We need a shut-off valve for DN50 water lines in pump houses: a wafer butterfly valve that clamps between the pipe flanges and is opened and closed by compressed air on a 220 V signal. Our customers fit them in rows and run them from a control room. Think 3,000 a year, mid-priced: solid, but no luxury. Water is up to 16 bar and 70 °C. The flanges are EN 1092 PN16, four M16 bolts on a 125 mm circle, and the gap is 43 mm (EN 558 series 20). Customers mix makes, so use the standard faces between the units: ISO 5211 F05 on the valve, VDI/VDE 3845 with the 80 x 30 mm pattern on top of the drive, and the 24 x 32 mm NAMUR pattern on its side. Air arrives on G1/4 fittings, the cable for the position contacts on G3/4.

Plant air is usually 6 bar, but it sags to 4 and can reach 8, and the valve must work over all of that, about 20 cycles a day for ten years. If the signal goes, it closes. If the air goes as well it may stay where it is, because there's a hand valve upstream. The panel can spare 8 W per valve. With the power off and the air on, a fitter must be able to open it by hand. The control room needs a 250 V contact at each end of travel, and someone a few metres away must see whether it's open or shut.

There's 450 mm above the pipe centre and 200 mm across the pipe. Keep it under 7 kg so one person can hold it in place. The rooms get hosed down, so IP65. We also want to offer a flameproof version later: lay out the joints of the switch housing to IEC 60079-1 now, but certification isn't part of this job.

The designer's answer:

**What the disc asks for**

At 16 bar the shut disc carries 1.6 x π/4 x 53.9² = 3,650 N, and the stem hands half of it to a bush on each side. Torque matters more. A rubber-lined disc of this size that has stood for weeks should need about 15 Nm to break away. That is my estimate, still to be measured, and I want about twice that at 4 bar.

The seat is a loose EPDM ring, which suits hot water. It wraps both faces of the iron body and stands 1.2 mm proud of each, so it is also the flange gasket. The disc is 53.9 mm in a 52.6 mm bore, so its rim presses 0.65 mm into the rubber all round. The hub's ends press 0.8 mm into flats on the seat and close the stem holes.

A cross pin through disc and stem is the usual drive, but it puts a hole through the wet hub and weakens the stem. I use a 12 mm hexagon instead. The stem is 14 mm, in stainless 420 hardened to 48 HRC. If the disc jams at 8 bar it sees 60 Nm, which gives about 230 MPa in its 11 mm O-ring grooves. With no pin, water pushes the stem out with 1.6 x π/4 x 14² = 246 N. A clip on the stem, a washer and a circlip in the body hold it, even with the actuator off.

**Torque from 4 bar, within 200 mm**

A single cylinder on a crank pushes the stem sideways. Two pistons with racks on opposite sides of one pinion give a pure couple. With 63 mm pistons and a 24 mm pitch circle the torque is 2 x 3,117 mm² x 0.1 MPa x 12 mm = 7.5 Nm per bar: 29.9 Nm at 4 bar, 44.9 at 6 and 59.9 at 8.

Spring return would close without air, but the brief doesn't ask for that. Springs and air would share the 29.9 Nm, at best 15 each, with nothing over the breakaway torque. Twice the area means an 89 mm bore. So air drives both ways.

A slimmer 50 mm bore needs a pitch radius of 19 mm for the same torque. The stroke grows from 18.85 to 29.9 mm, and each half of the body must hold both a longer rack and a longer stroke. That turns 166 mm over the caps into about 210, which is too wide.

The stops must set both ends exactly, so a hardened steel cam on the pinion meets two M6 screws with lock nuts. At 8 bar each takes 59.9 Nm / 9.5 mm = 6,300 N, or 313 MPa on 20.1 mm² of thread, so I specify A4-80 screws. About nine tenths of that force reaches the upper pinion bearing beside the cam. It is bronze for that reason; the lightly loaded lower one is acetal.

**Moving the air with 8 W**

A coil that pushes the spool directly has to hold a 13.6 N spring and the seal drag over 5 mm. A pilot needs far less: the plunger lifts 1 mm at most off a 1.7 mm nozzle, where 8 bar pushes with only 1.8 N. A bought 5.5 VA coil does that. The pilot air acts on a 20 mm piston, which shifts the 12 mm spool. Supply air on the spool's tail and the spring bring it back, so a lost signal closes the valve. A quarter-turn brass button lifts the same plunger by hand.

**Telling people where it stands**

The pinion's slotted top drives a shaft in the switch box. Two cams on it each press a bought 250 V microswitch by 1.5 mm. They sit on 60-tooth splines and can be set in 6° steps by pushing them against a spring.

One shaft right through the box would have to be threaded through the cover's bush at every opening. I split it: the beacon shaft stays in the cover, and its vee fork finds the tang below. On it sits a red beacon with two quarters left open, over a lining that is yellow all round; a plain red one would show red in both positions. Outside its seal, the cover joint has at least 12.5 mm of unbroken face, or 8 mm to a screw hole. Each 18 mm bush has about 14 mm inside its O-ring. The bracket is 2 mm stainless sheet, with slotted legs that let the box's height be set.

**Making 3,000 a year**

The valve body is sand-cast ductile iron, parted through the ears and machined at the seat, faces and stem bores. The disc is cast iron too, nickel plated after its rim is milled and its hub broached. The actuator housing is a sawn aluminium extrusion, so everything outside follows one section. End caps and pistons are die cast in A380; at 6,000 pistons a year the rack teeth can come straight from the die, and only the ring grooves are turned. The box's base and cover are gravity die cast in A356, because their broad solid flanges must be free of pores where the joint is machined. Pinion and cam are 42CrMo4. Plastic parts are moulded, with draft and even walls where possible, except the pilot piston, which is turned. Screws, seals, coil, connector, switches, terminals, gland and silencers are bought.

**Going together**

The bushes go into the body from above, smallest first. Then the seat is folded in, the disc pushed in and the stem dropped through both. The pinion enters the housing from below with its cam on, which limits both to the 30 mm hole. Both pistons mesh together, and the caps close the ends. The actuator goes onto the valve with both shut, and the stops are set. Solenoid valve, indicator, bracket, wired box and finished cover follow.

**Where it stands against the brief**

- Flanges, 43 mm gap, F05, 80 x 30 and 24 x 32 mm faces, G1/4 and G3/4: met.
- 16 bar and 70 °C: sized for the pressure, with EPDM for the heat. Half the disc's load, 1,825 N on a 17.5 mm arm, bends the stem's 11 mm foot with about 250 MPa, and 420 at 48 HRC yields above 1,000; tightness and ageing to be tested.
- 4 to 8 bar: 29.9 Nm at 4 bar is about twice my assumed breakaway torque, with the drive's own friction still to come off. To be tested, since the 15 Nm isn't measured.
- Ten years at 20 cycles a day, 73,000 cycles: to be tested. The rack roots have no fatigue margin to spare if every stroke ends at 8 bar; at 6 bar I estimate about a quarter in hand. As the air can reach 8, rack and pinion must both get wider than their 34 mm before release, or the drive needs a 6 bar regulator.
- Closes on signal loss: met by the layout, as long as there is air and the hand button is turned back to off. Without air only the seat holds the disc, and it grips firmly only near shut, so an open disc may drift. The brief lets it stay open without air, but the drift and the need to turn the button back have still to be put to the buyer; lock-up valves at the air ports and a sprung button would remove them.
- 8 W: met, 5.5 VA, so at most 5.5 W. Hand operation: met, the button lifts the plunger 0.8 mm and the vent shuts at 0.5.
- Contacts at both ends: laid out, with 1.5 mm of switch travel; the switch's data sheet must show that it trips within that.
- Visible position: met from along the pipe, partly missed from the sides. The beacon shows red when shut and yellow when open, through two windows about 27 mm wide. At 5 m that is 0.3°, more than half the width of a full moon. From the sides the mask leaves only strips of 2 to 4 mm, and the bracket hides the yellow pointers on the actuator. Mask and beacon need six windows of 30° each instead of two of 90°: a quarter turn still swaps the colours, and every side sees them. That isn't in the model yet. The pointers lie across the pipe when shut and along it when open, as a lever handle does. A quarter turn round they would say the reverse, and a fitter who misread them could open up a line under pressure. The indicator's four pockets allow that mistake, so the two spare ones must go.
- Height above the pipe centre: met, 392 mm. Across the pipe: met, 176 mm over cap and coil nut.
- Mass: met, 6.1 kg.
- IP65: to be tested. The coil must be ordered with the connector's screw 14 mm from the coil plate; then its flat face, 28.2 mm long, carries the whole 27 mm gasket. At 17 mm the connector would overhang the coil by 2 mm, and there the gasket would seal only by its tight fit in the shell. That is too little between a hose and 220 V.
- Flameproof joints: the lengths are met, but not pressure tested. The plastic gland and the coil aren't flameproof parts.
- Mid price: not costed.

One more trade-off is the spool's seals. I squeeze them only 0.1 mm to keep drag low. The solenoid valve should shift from 1.5 bar, and there the pilot's 47 N leaves only about 16 N after 17 N of return air and 13.6 N of spring. Their leakage and their drag after a long rest both need measuring.

design.py (build123d, millimetres) builds the pieces and their assembly, and ends with product, the parts list, where each made piece names the folder of its shop programs. Its other words: bodies: what moves as one, the first standing still; joins: how the copies of a body hold; joints: a tree, each at 0 in the pose drawn; after: joints that move first; holds_by: the pair that keeps a setting, or hand, or load; stops: copies that meet at the end of a range; couples: gears, screws, belts and cables; followers: pushed along until they touch; springs: their two ends; cables: drawn only; order: each copy with the way it comes from, and how far; show: about six seconds of the product at work; stands: false if it is held, hung or bolted down; mounted: what a wall, door or bench holds; part_of: the larger machine; yearly: how many are made in a year; spec: the ratings, loads, sizes and flows of such a product; turn: leaves its place by turning. Part 1 of 3:

FILE: design.py
"""DN50 wafer butterfly valve with a double-acting actuator, a 5/2 solenoid valve and a switch box."""
from functools import cache
from math import acos, atan2, cos, pi, radians, sin, sqrt, tan
from typing import NamedTuple

from build123d import *


X, Y, Z = Vector(1, 0, 0), Vector(0, 1, 0), Vector(0, 0, 1)
TAP_DRILL = {3: 2.5, 4: 3.3, 5: 4.2, 6: 5, 13.16: 11.8, 26.44: 24.5}
PITCH = {3: 0.5, 4: 0.7, 5: 0.8, 6: 1, 13.16: 1.337, 26.44: 1.814}
G14, G34 = 13.16, 26.44  # ISO 228 G1/4 and G3/4
SLIP, PRESS, CLOSE_IN = 0.05, 0.05, 0.03  # on the diameter; a bush's bore closes in when it is pressed
LEAD = tan(radians(30))  # slope of the lead-ins that rubber slides over


class Bore(NamedTuple):
    """A hole drilled d x depth, then tapped (pitch) or reamed to size x length."""
    at: tuple
    along: Vector
    d: float
    depth: float
    size: float = 0
    length: float = 0
    pitch: float = 0
    point: float = 140


def tapped(at, along, size, length, point=140):
    return Bore(at, along, TAP_DRILL[size], length + round(1.5 * PITCH[size] + 0.5), size, length, PITCH[size], point)


def corners(a, b):
    return [(i * a / 2, j * b / 2) for i in (-1, 1) for j in (-1, 1)]


# Valve: origin on the pipe axis, which runs along y
BOSS, NECK = 67, 139  # pipe axis to the foot and to the mounting face
FACE, RING_D, SAND_DRAFT = 43, 85, 1.5  # face to face: EN 558 series 20
EAR_T, EAR_R, EAR_WEB, EAR_SLOT, EAR_CIRCLES = 8, 15.5, 50, 17.5, (105, 125)  # JIS 5K to EN 1092 PN16, four M16
NECK_FRONT, NECK_SIDE, NECK_HEAD, NECK_HEAD_Z = (19, 29), (30, 16), (22, 30), 93  # the crossed ribs, x by y
PANEL_W, PANEL_Z = 14, (47, 87)
FLANGE_D, FLANGE_T, FLANGE_SEAT = 77, 12, 9.5
F05 = corners(*[50 / sqrt(2)] * 2)  # ISO 5211 F05: four M6 on a 50 circle
SCALLOP_D, SCALLOP_AT = 63, 50  # screw seats under the flange
SEAT_BORE, SEAT_D, LIP_D, LIP_DEPTH, SEAT_PROUD = 52.6, 63, 74, 4, 1.2
SEAT_TIGHT = 0.3  # the seat is moulded larger than its bore
DISC_D, DISC_T, HUB_D, HUB_END, SQUEEZE = 53.9, 4, 20, 24.4, 0.8
RIM_LAND, RIM_ARC = 1.8, 126  # the bevelled rim's width, and the bevels' arc on each wing
HUB_CHAMFER, HUB_ARC = 0.6, 156  # round the hub's ends, from wing to wing
STEM_D, STEM_SQUARE, STEM_FOOT, STEM_RINGS = 14, 11, -46, (121, 127)  # ISO 5211 square
FOOT_D, DRIVE_HEX, DRIVE_Z = 11, 12, (-19.5, 2)  # the stem's foot, and the hexagon that turns the disc
CLIP_WELL_D, CLIP_WELL = 30, 7.5
KEEPER_D, KEEPER_T, KEEPER_GROOVE, KEEPER_Z = 31.4, 1.2, 1.3, NECK - 3.4  # DIN 472 circlip in a 30 bore
WASHER_T, CLIP_T = 2.5, 1.3
STEM_CLIP_Z, BUSH_L, BUSH_LEAD = NECK - CLIP_WELL, 15, 20
# Bore, seat and shoulder of each bush; each passes the seats above its own
TOP_BUSH, STEM_BUSH, FOOT_BUSH = (STEM_D, 19, STEM_CLIP_Z - BUSH_L), (STEM_D, 17, 33), (FOOT_D, 15, STEM_FOOT - 1)
BODY_HOLES = [*[Bore((0, 0, NECK), -Z, d - 0.5, NECK - z, d, NECK - z - 0.5, point=180) for _, d, z in (TOP_BUSH, STEM_BUSH, FOOT_BUSH)],
              Bore((0, 0, NECK), -Z, STEM_BUSH[1] + 0.5, NECK - STEM_BUSH[2] - BUSH_L), Bore((0, 0, NECK), -Z, FOOT_BUSH[1] + 0.5, NECK - SEAT_D / 2 + 3),
              *[Bore((x, y, NECK), -Z, 6.6, FLANGE_T + 1) for x, y in F05]]
DISC_HOLES = [Bore((0, 0, HUB_END), -Z, STEM_D - 0.5, HUB_END - DRIVE_Z[1], STEM_D, HUB_END - DRIVE_Z[1] - 0.5), Bore((0, 0, HUB_END), -Z, DRIVE_HEX, 2 * HUB_END + 2)]

# Actuator: origin in the middle of its mounting face, pistons along x
BORE_D, BORE_Z, HALF = 63, 43, 60
SIDE, SHOULDER, TOP, RIB, FOOT = 36, 82, 88, 22, 32
PAD_Y, PAD_Z = -47, (6, 50)
CAP_SCREWS = [(y, BORE_Z + z) for y, z in corners(53, 62)]
CAP_STEPS, CAP_BOSS_D, CAP_L = (7, 9.5, 11), 63, 23
CAP_FLOOR, CAP_RIBS, CAP_RIB_W, CAP_RIB_H = CAP_L - 3.5, 6, 3, 7  # ribs stiffen the boss's end wall against the air
CAP_SEAL_R, CAP_SEAL_LOOP, SEAL_GROOVE = 33.3, 5, (2.5, 1.5)
CAP_CORES = [*[(y, BORE_Z + z, 7, 7) for y, z in corners(36, 70)], *[(y, BORE_Z + z, 5.2, 7) for y, z in corners(62.4, 46)[1:]], (-32.5, 18.5, 5, 5.5)]
CHANNEL, CHANNEL_D = (-34, 31), 4.5  # air to the outer chambers
TOP_SCREWS = corners(80, 30)  # VDI/VDE 3845
PORT_X, PORT_Z, PORT_DEPTH = 12, 28, 9  # NAMUR: ports 24 apart, screw rows 32 apart
SIDE_SCREWS = [(x, PORT_Z + z) for x, z in corners(2 * PORT_X, 32)]
STOP_X, STOP_Z, STOP_FACE, STOP_L = 9.5, 72, 8.5, 35
STOP_SEAL = (8, 1.2)  # a pocket smaller than its ring, so that the nut forces the rubber into the thread
STOP_WASHER, STOP_SET = 1.5, 300  # the washer's recess, and the screw's turn each way that moves the stop 5 degrees
MODULE, TEETH, SHIFT, BACKLASH, GEAR_W = 1.5, 16, 0.3, 0.1, 34
PITCH_R = MODULE * TEETH / 2
RACK_TIP = PITCH_R + (SHIFT - 1) * MODULE
STROKE = PITCH_R * pi / 2
TORQUE_A_BAR = 2 * pi / 4 * BORE_D ** 2 * 0.1 * PITCH_R  # N mm
PISTON_D, HEAD_X, HEAD_L, RACK_END, RACK_BACK, SPINE_W = 62.6, 26, 13, -23.4, 19, 6
RACK_RIB_Z, RACK_RIB_W, RACK_RIB_CREST = 10.5, 4.5, 27.5  # a rib on each side of the spine stiffens the rack under its teeth
PISTON_SEAL, GUIDE_GROOVE = (57.2, 27.3, 4.5), (60, 33.2, 4.6)  # groove diameter, start and width
CHUCK_D, CHUCK_L, HUB_BLEND = 32, 9, 2.5  # the piston's hub, and its blend into the head's ribs
RACK_BLEND, RACK_RELIEF, ROOT_R = 4, 2, 0.8  # the rack is relieved behind its last tooth and blends into the head
HEAD_POCKET_D, HEAD_RIBS, HEAD_RIB_FAN, HEAD_RIB_W = 52, 3, 70, 3.5  # ribs tie the hub to the rim behind the rack
SHOE_X, SHOE_L, SHOE_FLOOR = -10, 18, 28.5
LOWER_D, LOWER_SEAL, LOWER_GROOVE = 30, (26.7, 2, 2.6), (27, 6, 5.2)
UPPER_D, UPPER_SEAL_Z, SLEEVE_D, SLEEVE_TOP, CAM_WELL_TOP = 14, 84.7, 18, 82, 77.5
CAM_T, CAM_R, CAM_HUB_R, CAM_HEX = 7, 14.8, 10.4, 14
CAM_CORNER_R, HEX_BLANK_D = 1, 15.6  # the cam's hexagon has round corners, and the pinion's are turned off to clear them
END_FLOAT = 0.6  # between cam and upper bearing: it takes up the scatter of the washers under the clip
SOCKET, SOCKET_DEPTH, PINION_FOOT = STEM_SQUARE, 14, 0.5  # ISO 5211 square
PINION_TOP, FLATS, FLATS_L, DRIVE_SLOT = TOP + 20, 10, 10, 4  # VDI/VDE 3845 shaft end
PINION_CLIP_Z = TOP + 2 * WASHER_T
SMALL_GROOVE = 2.3  # for 1.8 cord
HOUSING_HOLES = [
    *[tapped((s * HALF, y, z), -s * X, 6, 11) for s in (-1, 1) for y, z in CAP_SCREWS],
    *[tapped((x, y, 0), Z, 6, 10.5) for x, y in F05],
    *[tapped((x, y, TOP), -Z, 5, 8) for x, y in TOP_SCREWS],
    *[tapped((x, PAD_Y, z), Y, 5, 9.5) for x, z in SIDE_SCREWS],
    *[Bore((s * PORT_X, PAD_Y, PORT_Z), Y, TAP_DRILL[G14], PORT_DEPTH, G14, 6.5, PITCH[G14], 180) for s in (-1, 1)],
    Bore((-PORT_X, PAD_Y, PORT_Z - 3.6), Y, 4.5, 25),  # port to the centre chamber
    Bore((PORT_X, PAD_Y, CHANNEL[1]), Y, 5, CHANNEL[0] - PAD_Y),  # port to the air channel
    *[tapped((s * STOP_X, -SIDE, STOP_Z), Y, 6, SIDE - STOP_FACE + 2) for s in (-1, 1)],
    *[Bore((s * STOP_X, -SIDE, STOP_Z), Y, d, depth, point=180) for s in (-1, 1) for d, depth in ((11.2, STOP_WASHER), (STOP_SEAL[0], STOP_WASHER + STOP_SEAL[1]))],
    Bore((0, 0, SLEEVE_TOP), Z, UPPER_D, TOP - SLEEVE_TOP + 2, UPPER_D + 0.2, TOP - SLEEVE_TOP + 1)]
HOUSING_LEADS = [((s * HALF, 0, BORE_Z), -s * X, BORE_D, 1.3) for s in (-1, 1)] + [((0, 0, 0), Z, LOWER_D, 1)]
UPPER_SEAL_LEAD = ((0, 0, SLEEVE_TOP), Z, UPPER_D + 0.2, 1.1)
CAP_HOLES = [Bore((0, y, z), X, 6.6, CAP_STEPS[2] + 0.5) for y, z in CAP_SCREWS]
PINION_HOLES = [Bore((0, 0, PINION_FOOT), Z, SOCKET, SOCKET_DEPTH + 3), tapped((0, 0, PINION_TOP), -Z, 6, 10)]

# Solenoid valve: origin in the middle of its body, spool along x
SOL_HALF, SOL_W, SOL_H = 30, 27, 40
COVER_L, PILOT_L, PLATE_T, PLATE_HOLE, COUNTERSINK = 8, 24, 2, 3.4, 5.6
PILOT_END = SOL_HALF + PILOT_L
SPOOL_D, SPOOL_NECK, SPOOL_GROOVE_D, SPOOL_STROKE, END_LANDS = 12, 9, 8, 5, (-26.5, 26)
SPOOL_SEAL_D, SPOOL_SEAL_W, SPOOL_GROOVE_W = 12.2, 1.6, 1.5  # deep, narrow seals, pinched by their grooves so that no air gets under them
GALLERY_D, GALLERY_W, GALLERY_LEAD, GALLERIES = 15, 4.4, 0.7, (-20, -PORT_X, 0, PORT_X, 20)  # ports 5, 4, 1, 2, 3
SPOOL_RINGS = [x + SPOOL_STROKE / 2 for end, port in zip(END_LANDS, (-PORT_X, PORT_X)) for x in (end, port - 1.6, port + 1.6)]
SPOOL_TAIL, SPRING_WELL, SPRING_WELL_D = SPOOL_STROKE / 2 + END_LANDS[0] - 2, 8, 6.4
SPOOL_DUCT = Bore((SPOOL_TAIL, 0, 0), X, 3, SPOOL_STROKE - SPOOL_TAIL)  # supply air through the spool returns it
SPOOL_HOLES = [Bore((SPOOL_STROKE / 2, 0, SPOOL_NECK / 2), -Z, 2.5, SPOOL_NECK / 2)]
COVER_FLOOR = -SOL_HALF - COVER_L + 2
PILOT_BORE, PILOT_PISTON_L, FLOOR_CORE, FLOOR_CORE_D, SPIGOT_D, SPIGOT_WELL = 20, 4.5, 4.7, 17.6, 5, 3
PEG_D, PEG_L, PEGS = 2.5, 2, [(10.3, 7.5), (-10.3, -7.5)]  # they line the pilot cylinder up with the spool's bore
PILOT_PISTON_X = SOL_HALF + SPOOL_STROKE
PILOT_AIR_Z, FEED_X, NOZZLE_X = 14, 42.5, 49
VENT_SHUT, LIFT, CORE_GAP = 0.5, 0.8, 1  # the plunger's travel until its seal shuts the vent, by the override, and to the core
EXHAUST_X = 22
END_SCREWS = [(-9, 14.5), (9, -14.5)]
MOUNT_SCREWS = [(-PORT_X, 16), (PORT_X, -16)]
OVERRIDE, OVERRIDE_D, OVERRIDE_HEAD_D, OVERRIDE_SEAT, OVERRIDE_TOP = (48.1, -5), 7, 7.4, 9.3, SOL_H / 2 + 4
OVERRIDE_FOOT, OVERRIDE_FOOT_D = -8.5, 2 * (NOZZLE_X + LIFT - OVERRIDE[0])  # it crosses the plunger's room and runs in the far wall
PILOT_POCKETS = [  # face, depth, y, z, width and height
    *[(SOL_HALF, 21, s * 7.5, s * 14.5, 8, 7.2) for s in (-1, 1)], (SOL_HALF, 10, 1.8, -15, 7, 6), (PILOT_END, -8.5, 1.8, -14, 7, 7.5),
    (SOL_HALF, 13, -9.9, 9.4, 3.6, 3.4), (SOL_HALF, 9.5, 9.9, -9.4, 3.6, 3.4), (PILOT_END, -12.5, 9.6, -8.6, 4, 4.6), (SOL_HALF, 12.5, -4.7, 14.9, 2.6, 6.8),
    (PILOT_END, -9.5, 10.9, 0.5, 2.3, 16), (PILOT_END, -9.5, -10.9, -1, 2.3, 15), (PILOT_END, -12.5, 9.6, 7.9, 4, 3.2), (PILOT_END, -12.5, -10.2, -8, 3.2, 3)]
TUBE_D, TUBE_FLANGE = 9, (17, 1.5)
COIL_L, COIL_W, COIL_Z = 29, 22, (-20.5, 10.5)
COIL_X = PILOT_END + PLATE_T
PLUG_X, PLUG_H, PLUG_INSERT_H = COIL_X + 14, 26, 14  # the coil's flat face carries the connector's whole gasket
SOL_HOLES = [
    Bore((SOL_HALF, 0, 0), -X, 11.8, 2 * SOL_HALF + 2, SPOOL_D, 2 * SOL_HALF + 1),
    *[Bore((x, 0, -SOL_H / 2), Z, TAP_DRILL[G14], 10.5, G14, 8, PITCH[G14], 180) for x in (-EXHAUST_X, 0, EXHAUST_X)],
    *[Bore((x, 0, -SOL_H / 2), Z, 6.5, SOL_H / 2 - 6.7, point=180) for x in GALLERIES[::2]],
    *[Bore((x, SOL_W / 2, 0), -Y, 6.5, SOL_W / 2 - 6.7, point=180) for x in GALLERIES[1::2]],
    Bore((0, 0, -SOL_H / 2), Z, 3.5, SOL_H / 2 + PILOT_AIR_Z + 2),
    *[Bore((x, SOL_W / 2, 0), -Y, 19, 1.5, point=180) for x in GALLERIES[1::2]],
    *[Bore((x, s * SOL_W / 2, z), -s * Y, 5.3, SOL_W / 2 + 1) for s in (-1, 1) for x, z in MOUNT_SCREWS],
    *[Bore((x, -SOL_W / 2, z), Y, 9, 5, point=180) for x, z in MOUNT_SCREWS],
    *[tapped((s * SOL_HALF, y, z), -s * X, 3, 6) for s in (-1, 1) for y, z in END_SCREWS],
    *[Bore((SOL_HALF, y, z), -X, PEG_D, PEG_L + 0.5) for y, z in PEGS],
    Bore((SOL_HALF, 0, PILOT_AIR_Z), -X, 3, SOL_HALF), Bore((SOL_HALF, 0, PILOT_AIR_Z), -X, 6, 1.2, point=180)]
SOL_LEADS = [((SOL_HALF, 0, 0), -X, SPOOL_D, GALLERY_LEAD)]

# Bracket: origin on the actuator's top face
SHEET, BEND_R, BRACKET_W, BRACKET_H = 2, 2, 64, 41
LEG_X, LEG_H, CHANNEL_HEM = 51, 33, 6  # LEG_X: where channel and legs touch
LEG_BOLT_Y, LEG_BOLT_Z, LEG_SLOT = 24.5, 15, (11, 27)
FOOT_IN, FOOT_OUT, CORNER_R, M5_CLEAR = 34, 76, 3, 5.5
TAB_W, LANCE, RELIEF = 12, 2, 1  # the right leg's inward tabs
BOX_SCREWS = corners(50, 50)
CHANNEL_TOP_HOLES = [Bore((0, 0, BRACKET_H), -Z, 20, SHEET), *[Bore((x, y, BRACKET_H), -Z, 6.6, SHEET) for x, y in BOX_SCREWS]]
COLLAR_RISE = 1.6  # the channel's threads lie in extruded collars
CHANNEL_HOLES = [Bore((s * LEG_X, y, LEG_BOLT_Z), -s * X, 5, SHEET + COLLAR_RISE) for s in (-1, 1) for y in (-LEG_BOLT_Y, LEG_BOLT_Y)]

# Switch box: origin on the shaft, at the underside of the base (the cover's: at the joint)
BOX_X, BOX_L, BOX_W, BASE_H, WALL, SIDE_WALL, RIM_T = 7, 144, 115, 46, 4, 5.5, 6
BASE_X, BASE_W, LUG, BASE_LUG_H = (-48, 67), 84, (19, 20), 14
ENTRY_X, ENTRY_Z, ENTRY_Y, ENTRY_W, ENTRY_BOSS_D = 47, 20, 75, 40, 32  # G3/4 cable entries
UNDER_RIM = BASE_H - RIM_T
BASE_RIB_Y, BASE_RIB_W = 26, 24
LID_L, LID_W, LID_H, LID_LUG_H, SHROUD_H, DOME_PAD_D, DOME_PAD_H = 113, 84, 32, 12, 19, 78, 38
LID_SCREWS = [*[(BOX_X + x, y) for x, y in corners(131, 101)], (0, -51.5), (0, 51.5)]
# IEC 60079-1 flame paths: 12.5 of unbroken face outside the seal (8 to a screw hole), and 12.5 in each bush inside its ring
BOX_SEAL = (114, 78, 7.5)  # length, width and corner of the seal's path
BOLT_BOSS, DOME_BOSS = (14, 18), (11, 15)  # across and long: IEC 60079-1 wall of 3 round the blind holes from outside
SHAFT_D = 10
BOX_BUSH_D, BOX_BUSH_L, SHAFT_FLATS = 13, 18, 8
COLLAR_D, COLLAR_H, SPLINE, SPLINE_L, COLLAR_PIN, COLLAR_PIN_Z = 20, 7, (60, 16.8, 18), 2.5, 2, 2.3  # teeth, root and tip
SWITCH_CAM_HUB_D, SWITCH_CAM_HUB_OUT = 13, 2  # the hub that guides a cam reaches into its collar
SWITCH_CAM_H, SWITCH_CAM_R, SWITCH_CAM_NOSE, SWITCH_LIFT = 7, 11.5, 2.5, 1.5
SWITCH_T, SWITCH_X, SWITCH_Z = 10.3, -29, 23.8
SWITCH_SCREWS = [(SWITCH_X + 5.15, -11.1), (SWITCH_X - 5.15, 11.1)]
CAM_Z = [SWITCH_Z + SWITCH_T * k + (SWITCH_T - SWITCH_CAM_H) / 2 for k in (0, 1)]
CAM_LIFT = SWITCH_T - SWITCH_CAM_H
COLLAR_Z = [CAM_Z[0] - COLLAR_H, CAM_Z[1] + SWITCH_CAM_H + COLLAR_H]
STRIP_X, STRIP_Z, WAY, EARTH = 30, 20, 8, (51, 0, 14)
STRIP_SCREWS = [(STRIP_X, -WAY), (STRIP_X, WAY)]
DOME_R, DOME_WALL_H, DOME_FLANGE, DOME_SCREWS = 24, 16, (57, 5.5), corners(44, 44)
MASK_R, BEACON_R, SHELL, MASK_FLANGE = 21, 18.8, 1.5, (49, 2)
MASK_FLAT = MASK_FLANGE[0] / 2 - 2
GATE_POCKET = (1.2, 5)  # depth and width: room in the dome for the stub of the mask's gate, either way round
DOME_SEAL_D, DOME_GROOVE = 53.5, (2, 1.15)
DOME_Z = BASE_H + DOME_PAD_H
FORK_D, FORK_L, FORK_SLOT, FORK_MOUTH = 14, 12, (4.2, 9), 10  # the beacon's shaft stays in the cover, and its fork drops over the box shaft's tang
FORK_Z, BEACON_SHAFT_TOP = DOME_Z - BOX_BUSH_L - 0.2 - FORK_L, DOME_Z + 32
SHAFT_FOOT, SHAFT_TOP, SHAFT_RINGS = PINION_TOP - 3.7 - TOP - BRACKET_H, FORK_Z + FORK_SLOT[1] - 1, (2.4, DOME_Z - 2.4)
INDICATOR_D, INDICATOR_TOP_D, INDICATOR_H, INDICATOR_KNEE = 40, 31, 21.5, 9
POINTER_W, POINTER_T, POINTER_SUNK, POINTER_TAIL = 4, 1.2, 0.5, 9.5
POINTER_PEG_R, POINTER_PEG_D, POINTER_PEG_L, POINTER_TIGHT = 11.7, 3.6, 3, 0.08
BASE_HOLES = [
    Bore((0, 0, BOX_BUSH_L), -Z, 12.7, BOX_BUSH_L + 2, BOX_BUSH_D, BOX_BUSH_L + 1),
    *[tapped((x, y, 0), Z, 6, 11.5) for x, y in BOX_SCREWS],
    *[tapped((x, y, BASE_H), -Z, 6, BASE_LUG_H + 2) for x, y in LID_SCREWS],
    *[tapped((x, y, SWITCH_Z), -Z, 3, 10.5) for x, y in SWITCH_SCREWS],
    *[tapped((x, y, STRIP_Z), -Z, 3, 7.5) for x, y in STRIP_SCREWS], tapped(EARTH, -Z, 4, 7.5),
    *[Bore((ENTRY_X, s * ENTRY_Y, ENTRY_Z), -s * Y, TAP_DRILL[G34], ENTRY_Y - 33, G34, 16, PITCH[G34], 180) for s in (-1, 1)]]
LID_HOLES = [Bore((0, 0, DOME_PAD_H - BOX_BUSH_L), Z, 12.7, BOX_BUSH_L + 2, BOX_BUSH_D, BOX_BUSH_L + 1),
             *[Bore((x, y, 0), Z, 6.4, LID_LUG_H + 0.5) for x, y in LID_SCREWS],
             *[tapped((x, y, DOME_PAD_H), -Z, 4, 8) for x, y in DOME_SCREWS]]
SHAFT_HOLES = [Bore((0, -SHAFT_D / 2, z), Y, COLLAR_PIN, SHAFT_D + 2) for z in (COLLAR_Z[0] + COLLAR_PIN_Z, COLLAR_Z[1] - COLLAR_PIN_Z)]


# Features, each added to (or cut from) the part that is being built

def turn(rows, at=(0, 0, 0), along=Z, mode=Mode.ADD):
    """Revolves an outline of (diameter, length) rows."""
    with BuildPart() as body:
        with BuildSketch(Plane.XZ):
            Polygon(*[(d / 2, z) for d, z in rows], align=None)
        revolve(axis=Axis.Z)
    add(body.part.moved(Plane(at, z_dir=along).location), mode=mode)


def post(d, length, at=(0, 0, 0), along=Z, draft=0, mode=Mode.ADD):
    """A round boss or pocket, d at its root."""
    turn([(0, 0), (d, 0), (d - 2 * length * tan(radians(draft)), length), (0, length)], at, along, mode)

def block(length, width, corner, at, height, draft=0, mode=Mode.ADD, blend=0):
    """A rounded rectangle, drawn at a point and pulled up or down; blend rounds its far end."""
    with BuildPart() as body:
        with BuildSketch(Plane.XY.offset(at[2])), Locations(at[:2]):
            RectangleRounded(length, width, corner)
        extrude(amount=height, taper=draft)
        if blend:
            fillet(body.faces().sort_by(Axis.Z)[-1 if height > 0 else 0].edges(), blend)
    add(body.part, mode=mode)


def drill(holes):
    for h in holes:
        mouth = [(h.size, -0.5), (h.size, h.length), (h.d, h.length)] if h.size else [(h.d, -0.5)]
        tip = h.depth + h.d / 2 / tan(radians(h.point / 2))
        turn([(0, -0.5), *mouth, (h.d, h.depth), (0, tip)], h.at, h.along, Mode.SUBTRACT)

def lead_ins(mouths):
    for at, along, d, length in mouths:
        post(d + 2 * length * LEAD, length + 0.2, at, along, 30, Mode.SUBTRACT)


def groove(d, start, width, outside, along=Z):
    turn([(d, start), (outside + 1, start), (outside + 1, start + width), (d, start + width)], along=along, mode=Mode.SUBTRACT)


def flats(across, start, end, along=X):
    """Two flats on a shaft that stands along z."""
    with Locations(*[along * s * (across / 2 + 15) + Z * (start + end) / 2 for s in (-1, 1)]):
        Box(30, 30, abs(end - start), mode=Mode.SUBTRACT)


def hexagon_flats(across, start, end):
    """Six flats on a shaft that stands along z."""
    with BuildPart() as waste:
        with BuildSketch(Plane.XY.offset(start)):
            Circle(across)
            RegularPolygon(across / 2, 6, major_radius=False, mode=Mode.SUBTRACT)
        extrude(amount=end - start)
    add(waste.part, mode=Mode.SUBTRACT)


def tube(bore, d, length, chamfer_by=0):
    with BuildPart() as part:
        c = chamfer_by
        turn([(bore, 0), (d, 0), (d, length), (bore, length)] if not c else
             [(bore + 2 * c, 0), (d - 2 * c, 0), (d, c), (d, length - c), (d - 2 * c, length), (bore + 2 * c, length), (bore, length - c), (bore, c)])
    return part.part


def hull(big, small, at):
    """The outline round a circle on the origin and a smaller one at a point."""
    way, spread = atan2(at[1], at[0]), acos((big - small) / Vector(at).length)
    on = lambda centre, r, a: (centre[0] + r * cos(way + a), centre[1] + r * sin(way + a))
    with BuildSketch() as sketch:
        with BuildLine():
            round_big = ThreePointArc(*[on((0, 0), big, a) for a in (spread, pi, -spread)])
            round_small = ThreePointArc(*[on(at, small, a) for a in (spread, 0, -spread)])
            Line(round_big @ 0, round_small @ 0)
            Line(round_big @ 1, round_small @ 1)
        make_face()
    return sketch.sketch


# Valve

def neck_section(front, side):
    (a, b), (c, d), lean = front, side, tan(radians(SAND_DRAFT))
    quarter = [(c / 2 - d / 2 * lean, d / 2), (a / 2, d / 2), (a / 2 - (b - d) / 2 * lean, b / 2)]
    half = [(c / 2, 0), *quarter, *[(-x, y) for x, y in quarter[::-1]]]
    with BuildSketch() as sketch:
        Polygon(*half, *[(-x, -y) for x, y in half], align=None)
        fillet([v for v in sketch.vertices() if abs(v.Y) > 1], 1.8)
    return sketch.sketch


def ridge(z, side, reach=40):
    """Drafts an end face both ways from the parting at y = 0."""
    drop = -side * reach * tan(radians(SAND_DRAFT))
    with BuildPart() as waste:
        with BuildSketch(Plane.YZ), Locations((0, z)):
            Polygon(*[(0, 0), (reach, drop), (reach, 5 * side), (-reach, 5 * side), (-reach, drop)][::side], align=None)
        extrude(amount=reach, both=True)
    add(waste.part, mode=Mode.SUBTRACT)


@cache
def valve_body_casting():
    lean = tan(radians(SAND_DRAFT))
    with BuildPart() as ears:
        with BuildSketch(Plane.XZ) as web:
            Circle(RING_D / 2 + 2)
            with PolarLocations(sum(EAR_CIRCLES) / 4, 4, 45):
                SlotCenterToCenter((EAR_CIRCLES[1] - EAR_CIRCLES[0]) / 2, 2 * EAR_R)
            Rectangle(60, 2 * EAR_WEB)
            fillet([v for v in web.vertices() if abs(abs(v.Y) - EAR_WEB) < 0.01 or Vector(v).length < RING_D / 2 + 2.01], 3)
        extrude(amount=EAR_T / 2, taper=2)
        with BuildSketch(Plane.XZ), PolarLocations(sum(EAR_CIRCLES) / 4 + 0.5, 4, 45):
            SlotCenterToCenter((EAR_CIRCLES[1] - EAR_CIRCLES[0]) / 2 - 1, EAR_SLOT)
        extrude(amount=EAR_T / 2, taper=-2, mode=Mode.SUBTRACT)
        fillet(ears.faces().sort_by(Axis.Y)[0].edges(), 1.5)
        mirror(about=Plane.XZ)
    with BuildPart() as part:
        add(ears.part)
        with BuildSketch(Plane.XY.offset(-BOSS)):
            add(neck_section(NECK_FRONT, NECK_SIDE))
        extrude(amount=BOSS + NECK_HEAD_Z)
        with BuildSketch(Plane.XY.offset(NECK_HEAD_Z)):
            add(neck_section(NECK_HEAD, NECK_SIDE))
        extrude(amount=NECK - NECK_HEAD_Z - 1)
        turn([(0, -FACE / 2), (RING_D - 2, -FACE / 2), (RING_D, 1.5 - FACE / 2), (RING_D + FACE * lean, 0),
              (RING_D, FACE / 2 - 1.5), (RING_D - 2, FACE / 2), (0, FACE / 2)], along=Y)
        fillet(part.edges(Select.NEW), 1.5)
        with BuildPart() as flange:
            post(FLANGE_D, FLANGE_T, (0, 0, NECK), -Z)
            fillet(flange.edges().sort_by(Axis.Z)[0], 3)
            ridge(NECK - FLANGE_T, -1)
        fillet(part.edges(Select.NEW), 2)
        ridge(-BOSS, -1)
        for s in (-1, 1):  # sunk panels on the neck
            with BuildSketch(Plane.XZ.offset(s * NECK_FRONT[1] / 2)), Locations((0, sum(PANEL_Z) / 2)):
                RectangleRounded(PANEL_W, PANEL_Z[1] - PANEL_Z[0], 2)
            extrude(amount=-s, taper=30, mode=Mode.SUBTRACT)
    return part.part


def make_valve_body():
    with BuildPart() as part:
        add(valve_body_casting())
        post(SEAT_D, FACE, (0, -FACE / 2, 0), Y, mode=Mode.SUBTRACT)
        for s in (-1, 1):
            post(LIP_D, LIP_DEPTH, (0, s * FACE / 2, 0), -s * Y, mode=Mode.SUBTRACT)
        post(CLIP_WELL_D, CLIP_WELL, (0, 0, NECK), -Z, mode=Mode.SUBTRACT)
        post(KEEPER_D, KEEPER_GROOVE, (0, 0, KEEPER_Z), mode=Mode.SUBTRACT)
        for x, y in F05:
            post(SCALLOP_D, 5, Vector(x, y).normalized() * SCALLOP_AT + Z * (NECK - FLANGE_SEAT), -Z, mode=Mode.SUBTRACT)
        drill(BODY_HOLES)
    return part.part


def make_seat():
    face, flat = FACE / 2 + SEAT_PROUD, HUB_END - SQUEEZE
    half = [(SEAT_BORE, face - 1), (SEAT_BORE + 2, face), (LIP_D - 2, face), (LIP_D, FACE / 2),
            (LIP_D, FACE / 2 - LIP_DEPTH), (SEAT_D + SEAT_TIGHT, FACE / 2 - LIP_DEPTH)]
    with BuildPart() as part:
        turn([*half, *[(d, -y) for d, y in half[::-1]]], along=Y)
        for s, stem in ((-1, FOOT_D), (1, STEM_D)):  # flats that seal on the hub's ends, and holes that grip the stem
            post(HUB_D + 4, 4, (0, 0, s * flat), s * Z)
            post(stem - 0.6, LIP_D / 2, along=s * Z, mode=Mode.SUBTRACT)
    return part.part


def disc_blank(rim):
    with BuildPart() as part:
        half = [(0, DISC_T + 1), (DISC_D - 8, DISC_T / 2 + 1.2), (rim - 0.3, DISC_T / 2)]
        turn([*half, (rim, 0), *[(d, -y) for d, y in half[::-1]]], along=Y)
        half = [(0, HUB_END), (HUB_D + 1, HUB_END), (HUB_D + 1, HUB_END - 1.5), (HUB_D, HUB_END - 3)]
        turn([*half, *[(d, -z) for d, z in half[::-1]]])
    return part.part


def bevel_cut(r, tip, length, slope, arc):
    """What a pointed cutter takes along an arc about z, whose middle lies on x."""
    with BuildPart() as cut:
        with BuildSketch(Plane.XZ):
            Polygon((r, tip), (r + length * slope, tip + length), (r - length * slope, tip + length), align=None)
        revolve(axis=Axis.Z, revolution_arc=arc)
        for angle in (0, arc):
            turn([(0, 0), (2 * length * slope, length), (0, length)], Vector(r, 0, tip).rotate(Axis.Z, angle))
    return Rot(0, 0, -arc / 2) * cut.part


RIM_BEVEL = (DISC_D / 2 + 1, RIM_LAND / 2 - 1 / LEAD)  # radius and height of the cutter's tip
HUB_BEVEL = (HUB_D / 2 + 1, HUB_END - HUB_CHAMFER - 0.5)


def make_disc():
    rim, hub = bevel_cut(*RIM_BEVEL, 5, LEAD, RIM_ARC), bevel_cut(*HUB_BEVEL, 2, 1, HUB_ARC)
    with BuildPart() as part:
        add(disc_blank(DISC_D + 1))
        Sphere(DISC_D / 2, rotation=(90, 0, 0), mode=Mode.INTERSECT)
        Box(DISC_D + 2, DISC_D, 2 * HUB_END, mode=Mode.INTERSECT)
        add([Rot(face, 0, wing) * rim for face in (-90, 90) for wing in (0, 180)], mode=Mode.SUBTRACT)
        add([Rot(end, 0, side) * hub for end in (0, 180) for side in (-90, 90)], mode=Mode.SUBTRACT)
        drill(DISC_HOLES)
        with BuildSketch():
            RegularPolygon(DRIVE_HEX / 2, 6, major_radius=False)
        extrude(amount=HUB_END, both=True, mode=Mode.SUBTRACT)
    return part.part


STEM_SHOULDER, STEM_TOP = NECK, NECK + SOCKET_DEPTH
DRIVE_RUN_OUT = (DRIVE_HEX - 0.2, DRIVE_Z[1] + 3)  # cones at both ends of the hexagon ease it through the seat


def make_stem():
    d, foot = STEM_D - SLIP, FOOT_D - SLIP
    with BuildPart() as part:
        turn([(0, STEM_FOOT), (foot - 2, STEM_FOOT), (foot, STEM_FOOT + 2), (foot, DRIVE_Z[0] - 2.5), (d, DRIVE_Z[0]), (d, DRIVE_Z[1]), DRIVE_RUN_OUT,
              (d, DRIVE_RUN_OUT[1] + 2), (d, STEM_TOP - 1), (d - 2, STEM_TOP), (0, STEM_TOP)])
        hexagon_flats(DRIVE_HEX - 2 * SLIP, STEM_FOOT, DRIVE_RUN_OUT[1])
        for z in STEM_RINGS:
            groove(STEM_D - 3, z - SMALL_GROOVE / 2, SMALL_GROOVE, d)
        groove(12, STEM_CLIP_Z, CLIP_T + 0.05, d)
        for way in (X, Y):
            flats(STEM_SQUARE - 2 * SLIP, STEM_SHOULDER, STEM_TOP, way)
    return part.part


def valve_bush(bore, seat, _):
    """Its lead-in reaches the shoulder, below the reamed length."""
    with BuildPart() as part:
        add(tube(bore + CLOSE_IN, seat + PRESS, BUSH_L, 0.4))
        post(seat + PRESS - 1, BUSH_L, draft=-BUSH_LEAD, mode=Mode.INTERSECT)
    return part.part


def make_top_bush():
    return valve_bush(*TOP_BUSH)


def make_stem_bush():
    return valve_bush(*STEM_BUSH)


def make_foot_bush():
    return valve_bush(*FOOT_BUSH)


# Actuator

def actuator_outline(pad=True, rib=True, inset=0):
    """The section of housing and caps, in (y, z)."""
    back = [(FOOT, 0), (FOOT, PAD_Z[0] - 1), (SIDE, PAD_Z[0] + 1), (SIDE, SHOULDER - 0.5)]
    top = [(RIB, SHOULDER), (RIB, TOP), (-RIB, TOP), (-RIB, SHOULDER)] if rib else []
    front = [(-y, z) for y, z in back[::-1]]
    if pad:
        front[1:3] = [(-SIDE, PAD_Z[1] + 1.5), (PAD_Y, PAD_Z[1]), (PAD_Y, PAD_Z[0]), (-FOOT, PAD_Z[0] - 1)]
    with BuildSketch() as sketch:
        Polygon(*back, *top, *front, align=None)
        if inset:
            offset(amount=-inset, kind=Kind.INTERSECTION)
        fillet(sketch.vertices(), 2)
    return sketch.sketch


def make_housing():
    with BuildPart() as part:
        with BuildSketch(Plane.YZ):
            add(actuator_outline())
        extrude(amount=HALF, both=True)
        post(BORE_D, 2 * HALF, (-HALF, 0, BORE_Z), X, mode=Mode.SUBTRACT)
        post(CHANNEL_D, 2 * HALF, (-HALF, *CHANNEL), X, mode=Mode.SUBTRACT)
        turn([(0, 0), (LOWER_D, 0), (LOWER_D, CAM_WELL_TOP), (SLEEVE_D, CAM_WELL_TOP), (SLEEVE_D, SLEEVE_TOP), (0, SLEEVE_TOP)], mode=Mode.SUBTRACT)
        drill(HOUSING_HOLES)
        lead_ins([*HOUSING_LEADS, UPPER_SEAL_LEAD])
    return part.part


def cap_seal_outline(grown=0):
    """The cap's seal runs round the bore and the air channel; in (y, z)."""
    return hull(CAP_SEAL_R + grown, CAP_SEAL_LOOP + grown, (CHANNEL[0], CHANNEL[1] - BORE_Z)).moved(Pos(0, BORE_Z))


@cache
def cap_casting():
    """The right cap, from its joint face at x = 0."""
    with BuildPart() as part:
        layers = actuator_outline(), actuator_outline(False, True, 0.7), actuator_outline(False, False, 1.6)
        for outline, start, end in zip(layers, (0, *CAP_STEPS), CAP_STEPS):
            with BuildSketch(Plane.YZ.offset(start)):
                add(outline)
            extrude(amount=end - start, taper=2)
        post(CAP_BOSS_D, CAP_L - CAP_STEPS[2], (CAP_STEPS[2], 0, BORE_Z), X, 6)
        fillet(part.edges().filter_by(GeomType.CIRCLE).group_by(Axis.X)[-1], 1.5)
        with BuildPart(mode=Mode.SUBTRACT) as hollow:
            turn([(0, 0), (61.2, 0), (60.2, 7), (56, 9), (54, CAP_FLOOR - 1.5), (50, CAP_FLOOR), (0, CAP_FLOOR)], (0, 0, BORE_Z), X)
            with BuildSketch(Plane.YZ.offset(CAP_FLOOR)), Locations((0, BORE_Z)), PolarLocations(0, CAP_RIBS // 2, angular_range=180):
                Rectangle(CAP_BOSS_D, CAP_RIB_W)
            extrude(amount=-CAP_RIB_H, taper=4, mode=Mode.SUBTRACT)
            fillet([e for e in hollow.edges(Select.LAST) if e.center().X > CAP_FLOOR - CAP_RIB_H + 0.1], 1)
        with BuildSketch(Plane.YZ):  # cored pockets
            with Locations((0, SHOULDER)):
                SlotOverall(30, 5)
            with Locations((0, 4.5)):
                SlotOverall(54, 4)
            with Locations((-SIDE - 5.5, PAD_Z[1] - 6), (-SIDE - 5.5, PAD_Z[0] + 6)):
                Circle(3.3)
        extrude(amount=4.5, taper=5, mode=Mode.SUBTRACT)
        for y, z, d, depth in CAP_CORES:
            post(d, depth, (0, y, z), X, 3, Mode.SUBTRACT)
        with BuildSketch(Plane.YZ):  # notch from the air channel
            SlotCenterPoint((CHANNEL[0] + 4, CHANNEL[1] + 1.5), CHANNEL, CHANNEL_D)
        extrude(amount=3.5, taper=6, mode=Mode.SUBTRACT)
    return part.part


def make_right_cap():
    with BuildPart() as part:
        add(cap_casting())
        with BuildSketch(Plane.YZ):
            add(cap_seal_outline(SEAL_GROOVE[0] / 2))
            add(cap_seal_outline(-SEAL_GROOVE[0] / 2), mode=Mode.SUBTRACT)
        extrude(amount=SEAL_GROOVE[1], mode=Mode.SUBTRACT)
        drill(CAP_HOLES)
    return part.part


def make_left_cap():
    return make_right_cap().mirror(Plane.YZ)


def rack_section(x):
    """The toothed plate, its spine and its two ribs, which thicken toward the head."""
    grown = (x - RACK_END) * tan(radians(0.8))
    w, back, spine, crest = GEAR_W / 2 + grown, RACK_BACK + grown, SPINE_W / 2 - 0.7 + grown, 30 + grown
    outer, inner, top = RACK_RIB_Z + RACK_RIB_W / 2 + grown, RACK_RIB_Z - RACK_RIB_W / 2 - grown, RACK_RIB_CREST + grown
    half = [(-RACK_TIP, w), (-back, w), (-back, outer), (-top, outer), (-top, inner), (-back, inner), (-back, spine), (-crest, spine)]
    with BuildSketch(Plane.YZ.offset(x)) as sketch:
        Polygon(*half, *[(y, -z) for y, z in half[::-1]], align=None)
        fillet([v for v in sketch.vertices() if v.X < -RACK_TIP - 1], 1)
    return sketch.sketch


@cache
def piston_casting():
    """The right piston about the middle of the bore, drawn in; its rack lies in front of the pinion."""
    end, floor, flank, hub = HEAD_X + HEAD_L, HEAD_X + 4.5, tan(radians(20)), CHUCK_D + 0.6
    with BuildPart() as part:
        turn([(0, HEAD_X), (PISTON_D, HEAD_X), (PISTON_D, end), (hub, end), (CHUCK_D, end + CHUCK_L), (25, end + CHUCK_L), (23, floor + 1), (21, floor), (0, floor)], along=X)
        fillet(part.edges().filter_by(GeomType.CIRCLE).sort_by_distance((end, 0, hub / 2))[0], HUB_BLEND)
        with BuildPart(mode=Mode.SUBTRACT) as pockets:
            with BuildSketch(Plane.YZ.offset(end + HUB_BLEND)) as mouths:
                Circle(HEAD_POCKET_D / 2)
                Circle(hub / 2, mode=Mode.SUBTRACT)
                with PolarLocations(hub / 2, HEAD_RIBS, 180 - HEAD_RIB_FAN / 2, HEAD_RIB_FAN, endpoint=True):
                    Rectangle(hub, HEAD_RIB_W, mode=Mode.SUBTRACT)
                fillet(mouths.vertices(), 2)
            extrude(amount=floor - end - HUB_BLEND, taper=3)
            fillet(pockets.edges().group_by(Axis.X)[0], 1)
        with BuildPart():
            loft([rack_section(RACK_END), rack_section(HEAD_X)])
            with Locations((2 * pi * MODULE, -RACK_TIP, 0)):
                Box(HEAD_X, 2 * RACK_RELIEF, 2 * GEAR_W, align=(Align.MIN, Align.CENTER, Align.CENTER), mode=Mode.SUBTRACT)
        fillet(part.edges().filter_by(Axis.Z).sort_by_distance((HEAD_X, -RACK_TIP, 0))[0], RACK_BLEND)
        with BuildSketch() as gaps, Locations(*[(k * pi * MODULE, -RACK_TIP) for k in range(-5, 3)]):
            mouth, deep = pi * MODULE / 4 + MODULE * flank + BACKLASH, 2.25 * MODULE
            Polygon((-mouth, 0), (deep * flank - mouth, -deep), (mouth - deep * flank, -deep), (mouth, 0), align=None)
            fillet(gaps.vertices().group_by(Axis.Y)[0], ROOT_R)
        extrude(amount=GEAR_W, both=True, mode=Mode.SUBTRACT)
        with BuildSketch(), Locations((SHOE_X, -SHOE_FLOOR)):  # notch for the guide pad
            Polygon((-SHOE_L / 2 - 0.1, 0), (-SHOE_L / 2 - 0.4, -4), (SHOE_L / 2 + 0.4, -4), (SHOE_L / 2 + 0.1, 0), align=None)
        extrude(amount=SPINE_W, both=True, mode=Mode.SUBTRACT)
    return part.part


def make_piston():
    with BuildPart() as part:
        add(piston_casting())
        for size in (PISTON_SEAL, GUIDE_GROOVE):
            groove(*size, PISTON_D, X)
    return part.part


def split_band(bore, d, width):
    with BuildPart() as part:
        add(tube(bore, d, width))
        with Locations((d / 2, 0, 0)):
            Box(d / 2, 2, 3 * width, mode=Mode.SUBTRACT)
    return part.part


def make_guide_ring():
    return split_band(GUIDE_GROOVE[0], BORE_D - 0.1, GUIDE_GROOVE[2] - 0.2)


def make_lower_bearing():
    return split_band(LOWER_GROOVE[0], LOWER_D - 0.1, LOWER_GROOVE[2] - 0.2)


def make_guide_pad():
    """A saddle on the piston's spine; its back runs in the bore."""
    with BuildPart() as part:
        post(BORE_D - 0.1, SHOE_L, (-SHOE_L / 2, 0, 0), X)
        with BuildSketch(Plane.XZ.offset(BORE_D / 2)):
            Rectangle(SHOE_L, SPINE_W + 5)
        extrude(amount=SHOE_FLOOR - 3 - BORE_D / 2, taper=-1, mode=Mode.INTERSECT)
        with BuildSketch(Plane.XZ.offset(SHOE_FLOOR)):
            Rectangle(2 * SHOE_L, SPINE_W - 0.5)
        extrude(amount=-5, taper=-1, mode=Mode.SUBTRACT)
    return part.part


def gear_outline():
    base, root, tip = PITCH_R * cos(radians(20)), PITCH_R + (SHIFT - 1.25) * MODULE, PITCH_R + (SHIFT + 1) * MODULE
    roll = lambda r: tan(acos(base / r)) - acos(base / r)
    half = (pi * MODULE / 2 + 2 * SHIFT * MODULE * tan(radians(20)) - BACKLASH) / 2 / PITCH_R + roll(PITCH_R)
    flank = [(r, half - roll(r)) for r in (base + (tip - base) * k / 5 for k in range(6))]
    with BuildSketch() as tooth:
        with BuildLine():
            sides = [Spline(*[(r * cos(a), s * r * sin(a)) for r, a in flank]) for s in (-1, 1)]
            ThreePointArc(sides[0] @ 1, (tip, 0), sides[1] @ 1)
            foot = [((root - 0.4) * cos(half + 0.02), s * (root - 0.4) * sin(half + 0.02)) for s in (-1, 1)]
            Polyline(sides[0] @ 0, *foot, sides[1] @ 0)
        make_face()
    with BuildSketch() as sketch:
        Circle(root)
        with PolarLocations(0, TEETH):
            add(tooth.sketch)
    return sketch.sketch


GEAR_Z, HEX_Z = (BORE_Z - GEAR_W / 2, BORE_Z + GEAR_W / 2), (STOP_Z - CAM_T / 2, STOP_Z + CAM_T / 2 - 0.2)
JOURNAL_TOP, STEP_TOP = 12.5, GEAR_Z[0] - 8  # the hob runs out between the gear and the step round the socket
PINION_OUTLINE = [
    (LOWER_D - 1.2, PINION_FOOT), (LOWER_D - 0.2, PINION_FOOT + 0.5), (LOWER_D - 0.2, JOURNAL_TOP), (24, JOURNAL_TOP), (24, STEP_TOP), (20.5, STEP_TOP),
    (20.5, HEX_Z[0]), (HEX_BLANK_D, HEX_Z[0]), (HEX_BLANK_D, HEX_Z[1]), (UPPER_D - 0.1, HEX_Z[1]), (UPPER_D - 0.1, PINION_TOP - 0.5), (UPPER_D - 1.1, PINION_TOP)]
PINION_GROOVES = [LOWER_SEAL, LOWER_GROOVE, (UPPER_D - 2.8, UPPER_SEAL_Z - SMALL_GROOVE / 2, SMALL_GROOVE), (12, PINION_CLIP_Z, CLIP_T + 0.05)]

def make_pinion():
    with BuildPart() as part:
        turn([(0, PINION_FOOT), *PINION_OUTLINE, (0, PINION_TOP)])
        for size in PINION_GROOVES:
            groove(*size, LOWER_D)
        with BuildSketch(Plane.XY.offset(GEAR_Z[0])):
            add(gear_outline())
        extrude(amount=GEAR_W)
        hexagon_flats(CAM_HEX - 2 * SLIP, *HEX_Z)
        flats(FLATS, PINION_TOP - FLATS_L, PINION_TOP, Y)
        with Locations((0, 0, PINION_TOP)):
            Box(UPPER_D, DRIVE_SLOT, 2 * DRIVE_SLOT, mode=Mode.SUBTRACT)
        drill(PINION_HOLES)
        with Locations((0, 0, PINION_FOOT)):
            Box(SOCKET, SOCKET, 2 * SOCKET_DEPTH, mode=Mode.SUBTRACT)
    return part.part


UPPER_BEARING_BORE = UPPER_D - 0.04
UPPER_BEARING_OUTLINE = [(SLEEVE_D - 0.66, 4.4), (SLEEVE_D - 0.06, 3.9), (SLEEVE_D - 0.06, 0), (26, 0), (26, STOP_Z + CAM_T / 2 + END_FLOAT - CAM_WELL_TOP)]


def make_upper_bearing():
    """Bronze, since it takes the stop screws' thrust."""
    with BuildPart() as part:
        turn([(UPPER_BEARING_BORE, UPPER_BEARING_OUTLINE[0][1]), *UPPER_BEARING_OUTLINE, (UPPER_BEARING_BORE, UPPER_BEARING_OUTLINE[-1][1])])
    return part.part


def stop_cam_outline():
    """Its two flat faces meet the stop screws, a quarter turn apart."""
    with BuildSketch() as sketch:
        Circle(CAM_R)
        with Locations((-STOP_FACE, -STOP_FACE)):
            Rectangle(2 * CAM_R, 2 * CAM_R, align=Align.MIN, mode=Mode.INTERSECT)
        with BuildSketch(mode=Mode.SUBTRACT):
            Rectangle(CAM_R, CAM_R, align=Align.MAX)
        Circle(CAM_HUB_R)
    return sketch.sketch


def stop_cam_hole():
    with BuildSketch() as sketch:
        RegularPolygon(CAM_HEX / 2, 6, major_radius=False)
        fillet(sketch.vertices(), CAM_CORNER_R)
    return sketch.sketch


def make_stop_cam():
    with BuildPart() as part:
        with BuildSketch():
            add(stop_cam_outline())
            add(stop_cam_hole(), mode=Mode.SUBTRACT)
        extrude(amount=CAM_T)
    return part.part


def pocket_floor(z):
    """The radius of the pockets in the indicator's cone."""
    foot = INDICATOR_D - 1.4
    return (foot + (INDICATOR_TOP_D - foot) * (z - INDICATOR_KNEE) / (INDICATOR_H - INDICATOR_KNEE)) / 2 - POINTER_SUNK


def make_indicator():
    """Four pockets take pointers; two stay empty."""
    top, knee, floor, w = PINION_TOP - TOP, INDICATOR_KNEE, INDICATOR_H - POINTER_SUNK, POINTER_W / 2
    outside = [(INDICATOR_D, 1), (INDICATOR_D - 0.4, knee), (INDICATOR_D - 1.4, knee), (INDICATOR_TOP_D, INDICATOR_H)]
    with BuildPart() as arrow:
        with BuildSketch(Plane.XZ):
            Polygon((0.5, knee + 2), (5, knee + 9), (5, INDICATOR_H), (-5, INDICATOR_H), (-5, knee + 9), (-0.5, knee + 2), align=None)
        extrude(amount=-INDICATOR_D / 2)
        with BuildSketch():
            Polygon((w, POINTER_TAIL), (w, 16.5), (6, 16.5), (6, 21), (-6, 21), (-6, 16.5), (-w, 16.5), (-w, POINTER_TAIL), align=None)
        extrude(amount=INDICATOR_H, mode=Mode.INTERSECT)
    with BuildPart() as arrows:
        with PolarLocations(0, 4):
            add(arrow.part)
        turn([(0, knee), *[(2 * pocket_floor(z), z) for z in (knee, floor)], (0, floor)], mode=Mode.SUBTRACT)
    with BuildPart() as part:
        turn([(0, INDICATOR_H), *outside[::-1], (INDICATOR_D - 4, 1), (INDICATOR_D - 4.6, knee - 0.5), (27.6, top - 0.5),
              (UPPER_D + 3.6, top - 0.5), (UPPER_D + 3.2, top - 6), (0, top - 6)])
        add(arrows.part, mode=Mode.SUBTRACT)
        with Locations((0, 0, top)), PolarLocations(POINTER_PEG_R, 4):
            Cylinder(POINTER_PEG_D / 2, 4, mode=Mode.SUBTRACT)
        with Locations((0, 0, knee + 1)), PolarLocations(0, 2, 90), PolarLocations(INDICATOR_D / 2 - 0.2, 7, -15, 30, endpoint=True):  # ticks, 5 degrees apart
            Box(2, 0.7, 2, mode=Mode.SUBTRACT)
        with BuildSketch(Plane.XY.offset(top)):
            Circle(UPPER_D / 2)
            Rectangle(UPPER_D, FLATS + 0.1, mode=Mode.INTERSECT)
        extrude(amount=-7, taper=-0.5, mode=Mode.SUBTRACT)
        block(SHAFT_D + 0.6, DRIVE_SLOT + 0.4, 0.3, (0, 0, top), 2, mode=Mode.SUBTRACT)
    return part.part


def make_pointer():
    tip, barb, floor, w, tail = INDICATOR_KNEE + 2.2, INDICATOR_KNEE + 7.4, INDICATOR_H - POINTER_SUNK, POINTER_W / 2 - 0.1, POINTER_TAIL + 0.2
    top = floor + POINTER_T
    with BuildPart() as part:
        with BuildSketch(Plane.YZ):
            Polygon((pocket_floor(tip), tip), *[(pocket_floor(z) + POINTER_T, z) for z in (tip, top)], (tail, top), (tail, floor), (pocket_floor(floor), floor), align=None)
        extrude(amount=POINTER_W, both=True, taper=0.6)
        with BuildSketch(Plane.XZ):
            half = [(0.2, tip - 0.2), (3.7, barb), (w, barb + 0.1), (w, top + 1)]
            Polygon(*half, *[(-x, z) for x, z in half[::-1]], align=None)
        extrude(amount=-INDICATOR_D, mode=Mode.INTERSECT)
        turn([(0, 0.5), (POINTER_PEG_D + POINTER_TIGHT, 0.5), (POINTER_PEG_D + POINTER_TIGHT, 0.7 - POINTER_PEG_L),
              (POINTER_PEG_D - 0.5, -POINTER_PEG_L), (0, -POINTER_PEG_L)], (0, POINTER_PEG_R, floor))
    return part.part


# Solenoid valve

def make_solenoid_body():
    with BuildPart() as part:
        Box(2 * SOL_HALF, SOL_W, SOL_H)
        drill(SOL_HOLES)
        for x in GALLERIES:
            post(GALLERY_D, GALLERY_W, (x - GALLERY_W / 2, 0, 0), X, mode=Mode.SUBTRACT)
            lead_ins([((x + s * GALLERY_W / 2, 0, 0), s * X, SPOOL_D, GALLERY_LEAD) for s in (-1, 1)])
        lead_ins(SOL_LEADS)
    return part.part


SPOOL_LANDS = [(x + SPOOL_STROKE / 2 - w / 2, x + SPOOL_STROKE / 2 + w / 2) for x, w in ((END_LANDS[0], 4), (-PORT_X, 7), (PORT_X, 7), (END_LANDS[1], 4))]
SPOOL_NOSE = PILOT_PISTON_X + 2.5


def make_spool():
    with BuildPart() as part:
        turn([(0, SPOOL_TAIL), (SPOOL_NECK, SPOOL_TAIL), (SPOOL_NECK, PILOT_PISTON_X), (SPIGOT_D + 0.1, PILOT_PISTON_X),
              (SPIGOT_D + 0.1, SPOOL_NOSE), (0, SPOOL_NOSE)], along=X)
        for start, end in SPOOL_LANDS:
            post(SPOOL_D - 0.2, end - start, (start, 0, 0), X)
        for x in SPOOL_RINGS:
            groove(SPOOL_GROOVE_D, x - SPOOL_GROOVE_W / 2, SPOOL_GROOVE_W, SPOOL_D, X)
        post(SPRING_WELL_D, SPRING_WELL, (SPOOL_TAIL, 0, 0), X, mode=Mode.SUBTRACT)
        drill([SPOOL_DUCT, *SPOOL_HOLES])
    return part.part


PILOT_PISTON_OUTLINE = [(PILOT_BORE - 0.4, 0), (PILOT_BORE - 0.4, PILOT_PISTON_L - 0.4), (6, PILOT_PISTON_L - 0.4), (6, PILOT_PISTON_L)]
PILOT_SEAL = (PILOT_BORE - 3.6, 0.8, 2.5)


def make_pilot_piston():
    with BuildPart() as part:
        turn([(0, SPIGOT_WELL), (SPIGOT_D, SPIGOT_WELL), (SPIGOT_D, 0), *PILOT_PISTON_OUTLINE, (0, PILOT_PISTON_L)])
        groove(*PILOT_SEAL, PILOT_BORE)
    return part.part


FEED_HOLES = [Bore((FEED_X, 0, -SOL_H / 2), Z, TAP_DRILL[3], SOL_H / 2 + PILOT_AIR_Z, 3, 9, PITCH[3], 118)]  # shut by a screw on a sealing washer
OVERRIDE_BORE = [(0, OVERRIDE_FOOT - 0.5), (OVERRIDE_FOOT_D + 0.2, OVERRIDE_FOOT - 0.5), (OVERRIDE_FOOT_D + 0.55, OVERRIDE_SEAT),
                 (OVERRIDE_D, OVERRIDE_SEAT), (OVERRIDE_D + 0.05, OVERRIDE_SEAT + 2.7),
                 (OVERRIDE_HEAD_D + 0.2, OVERRIDE_SEAT + 3.3), (OVERRIDE_HEAD_D + 0.35, SOL_H / 2), (0, SOL_H / 2)]  # wider where its ring passes the screw hole
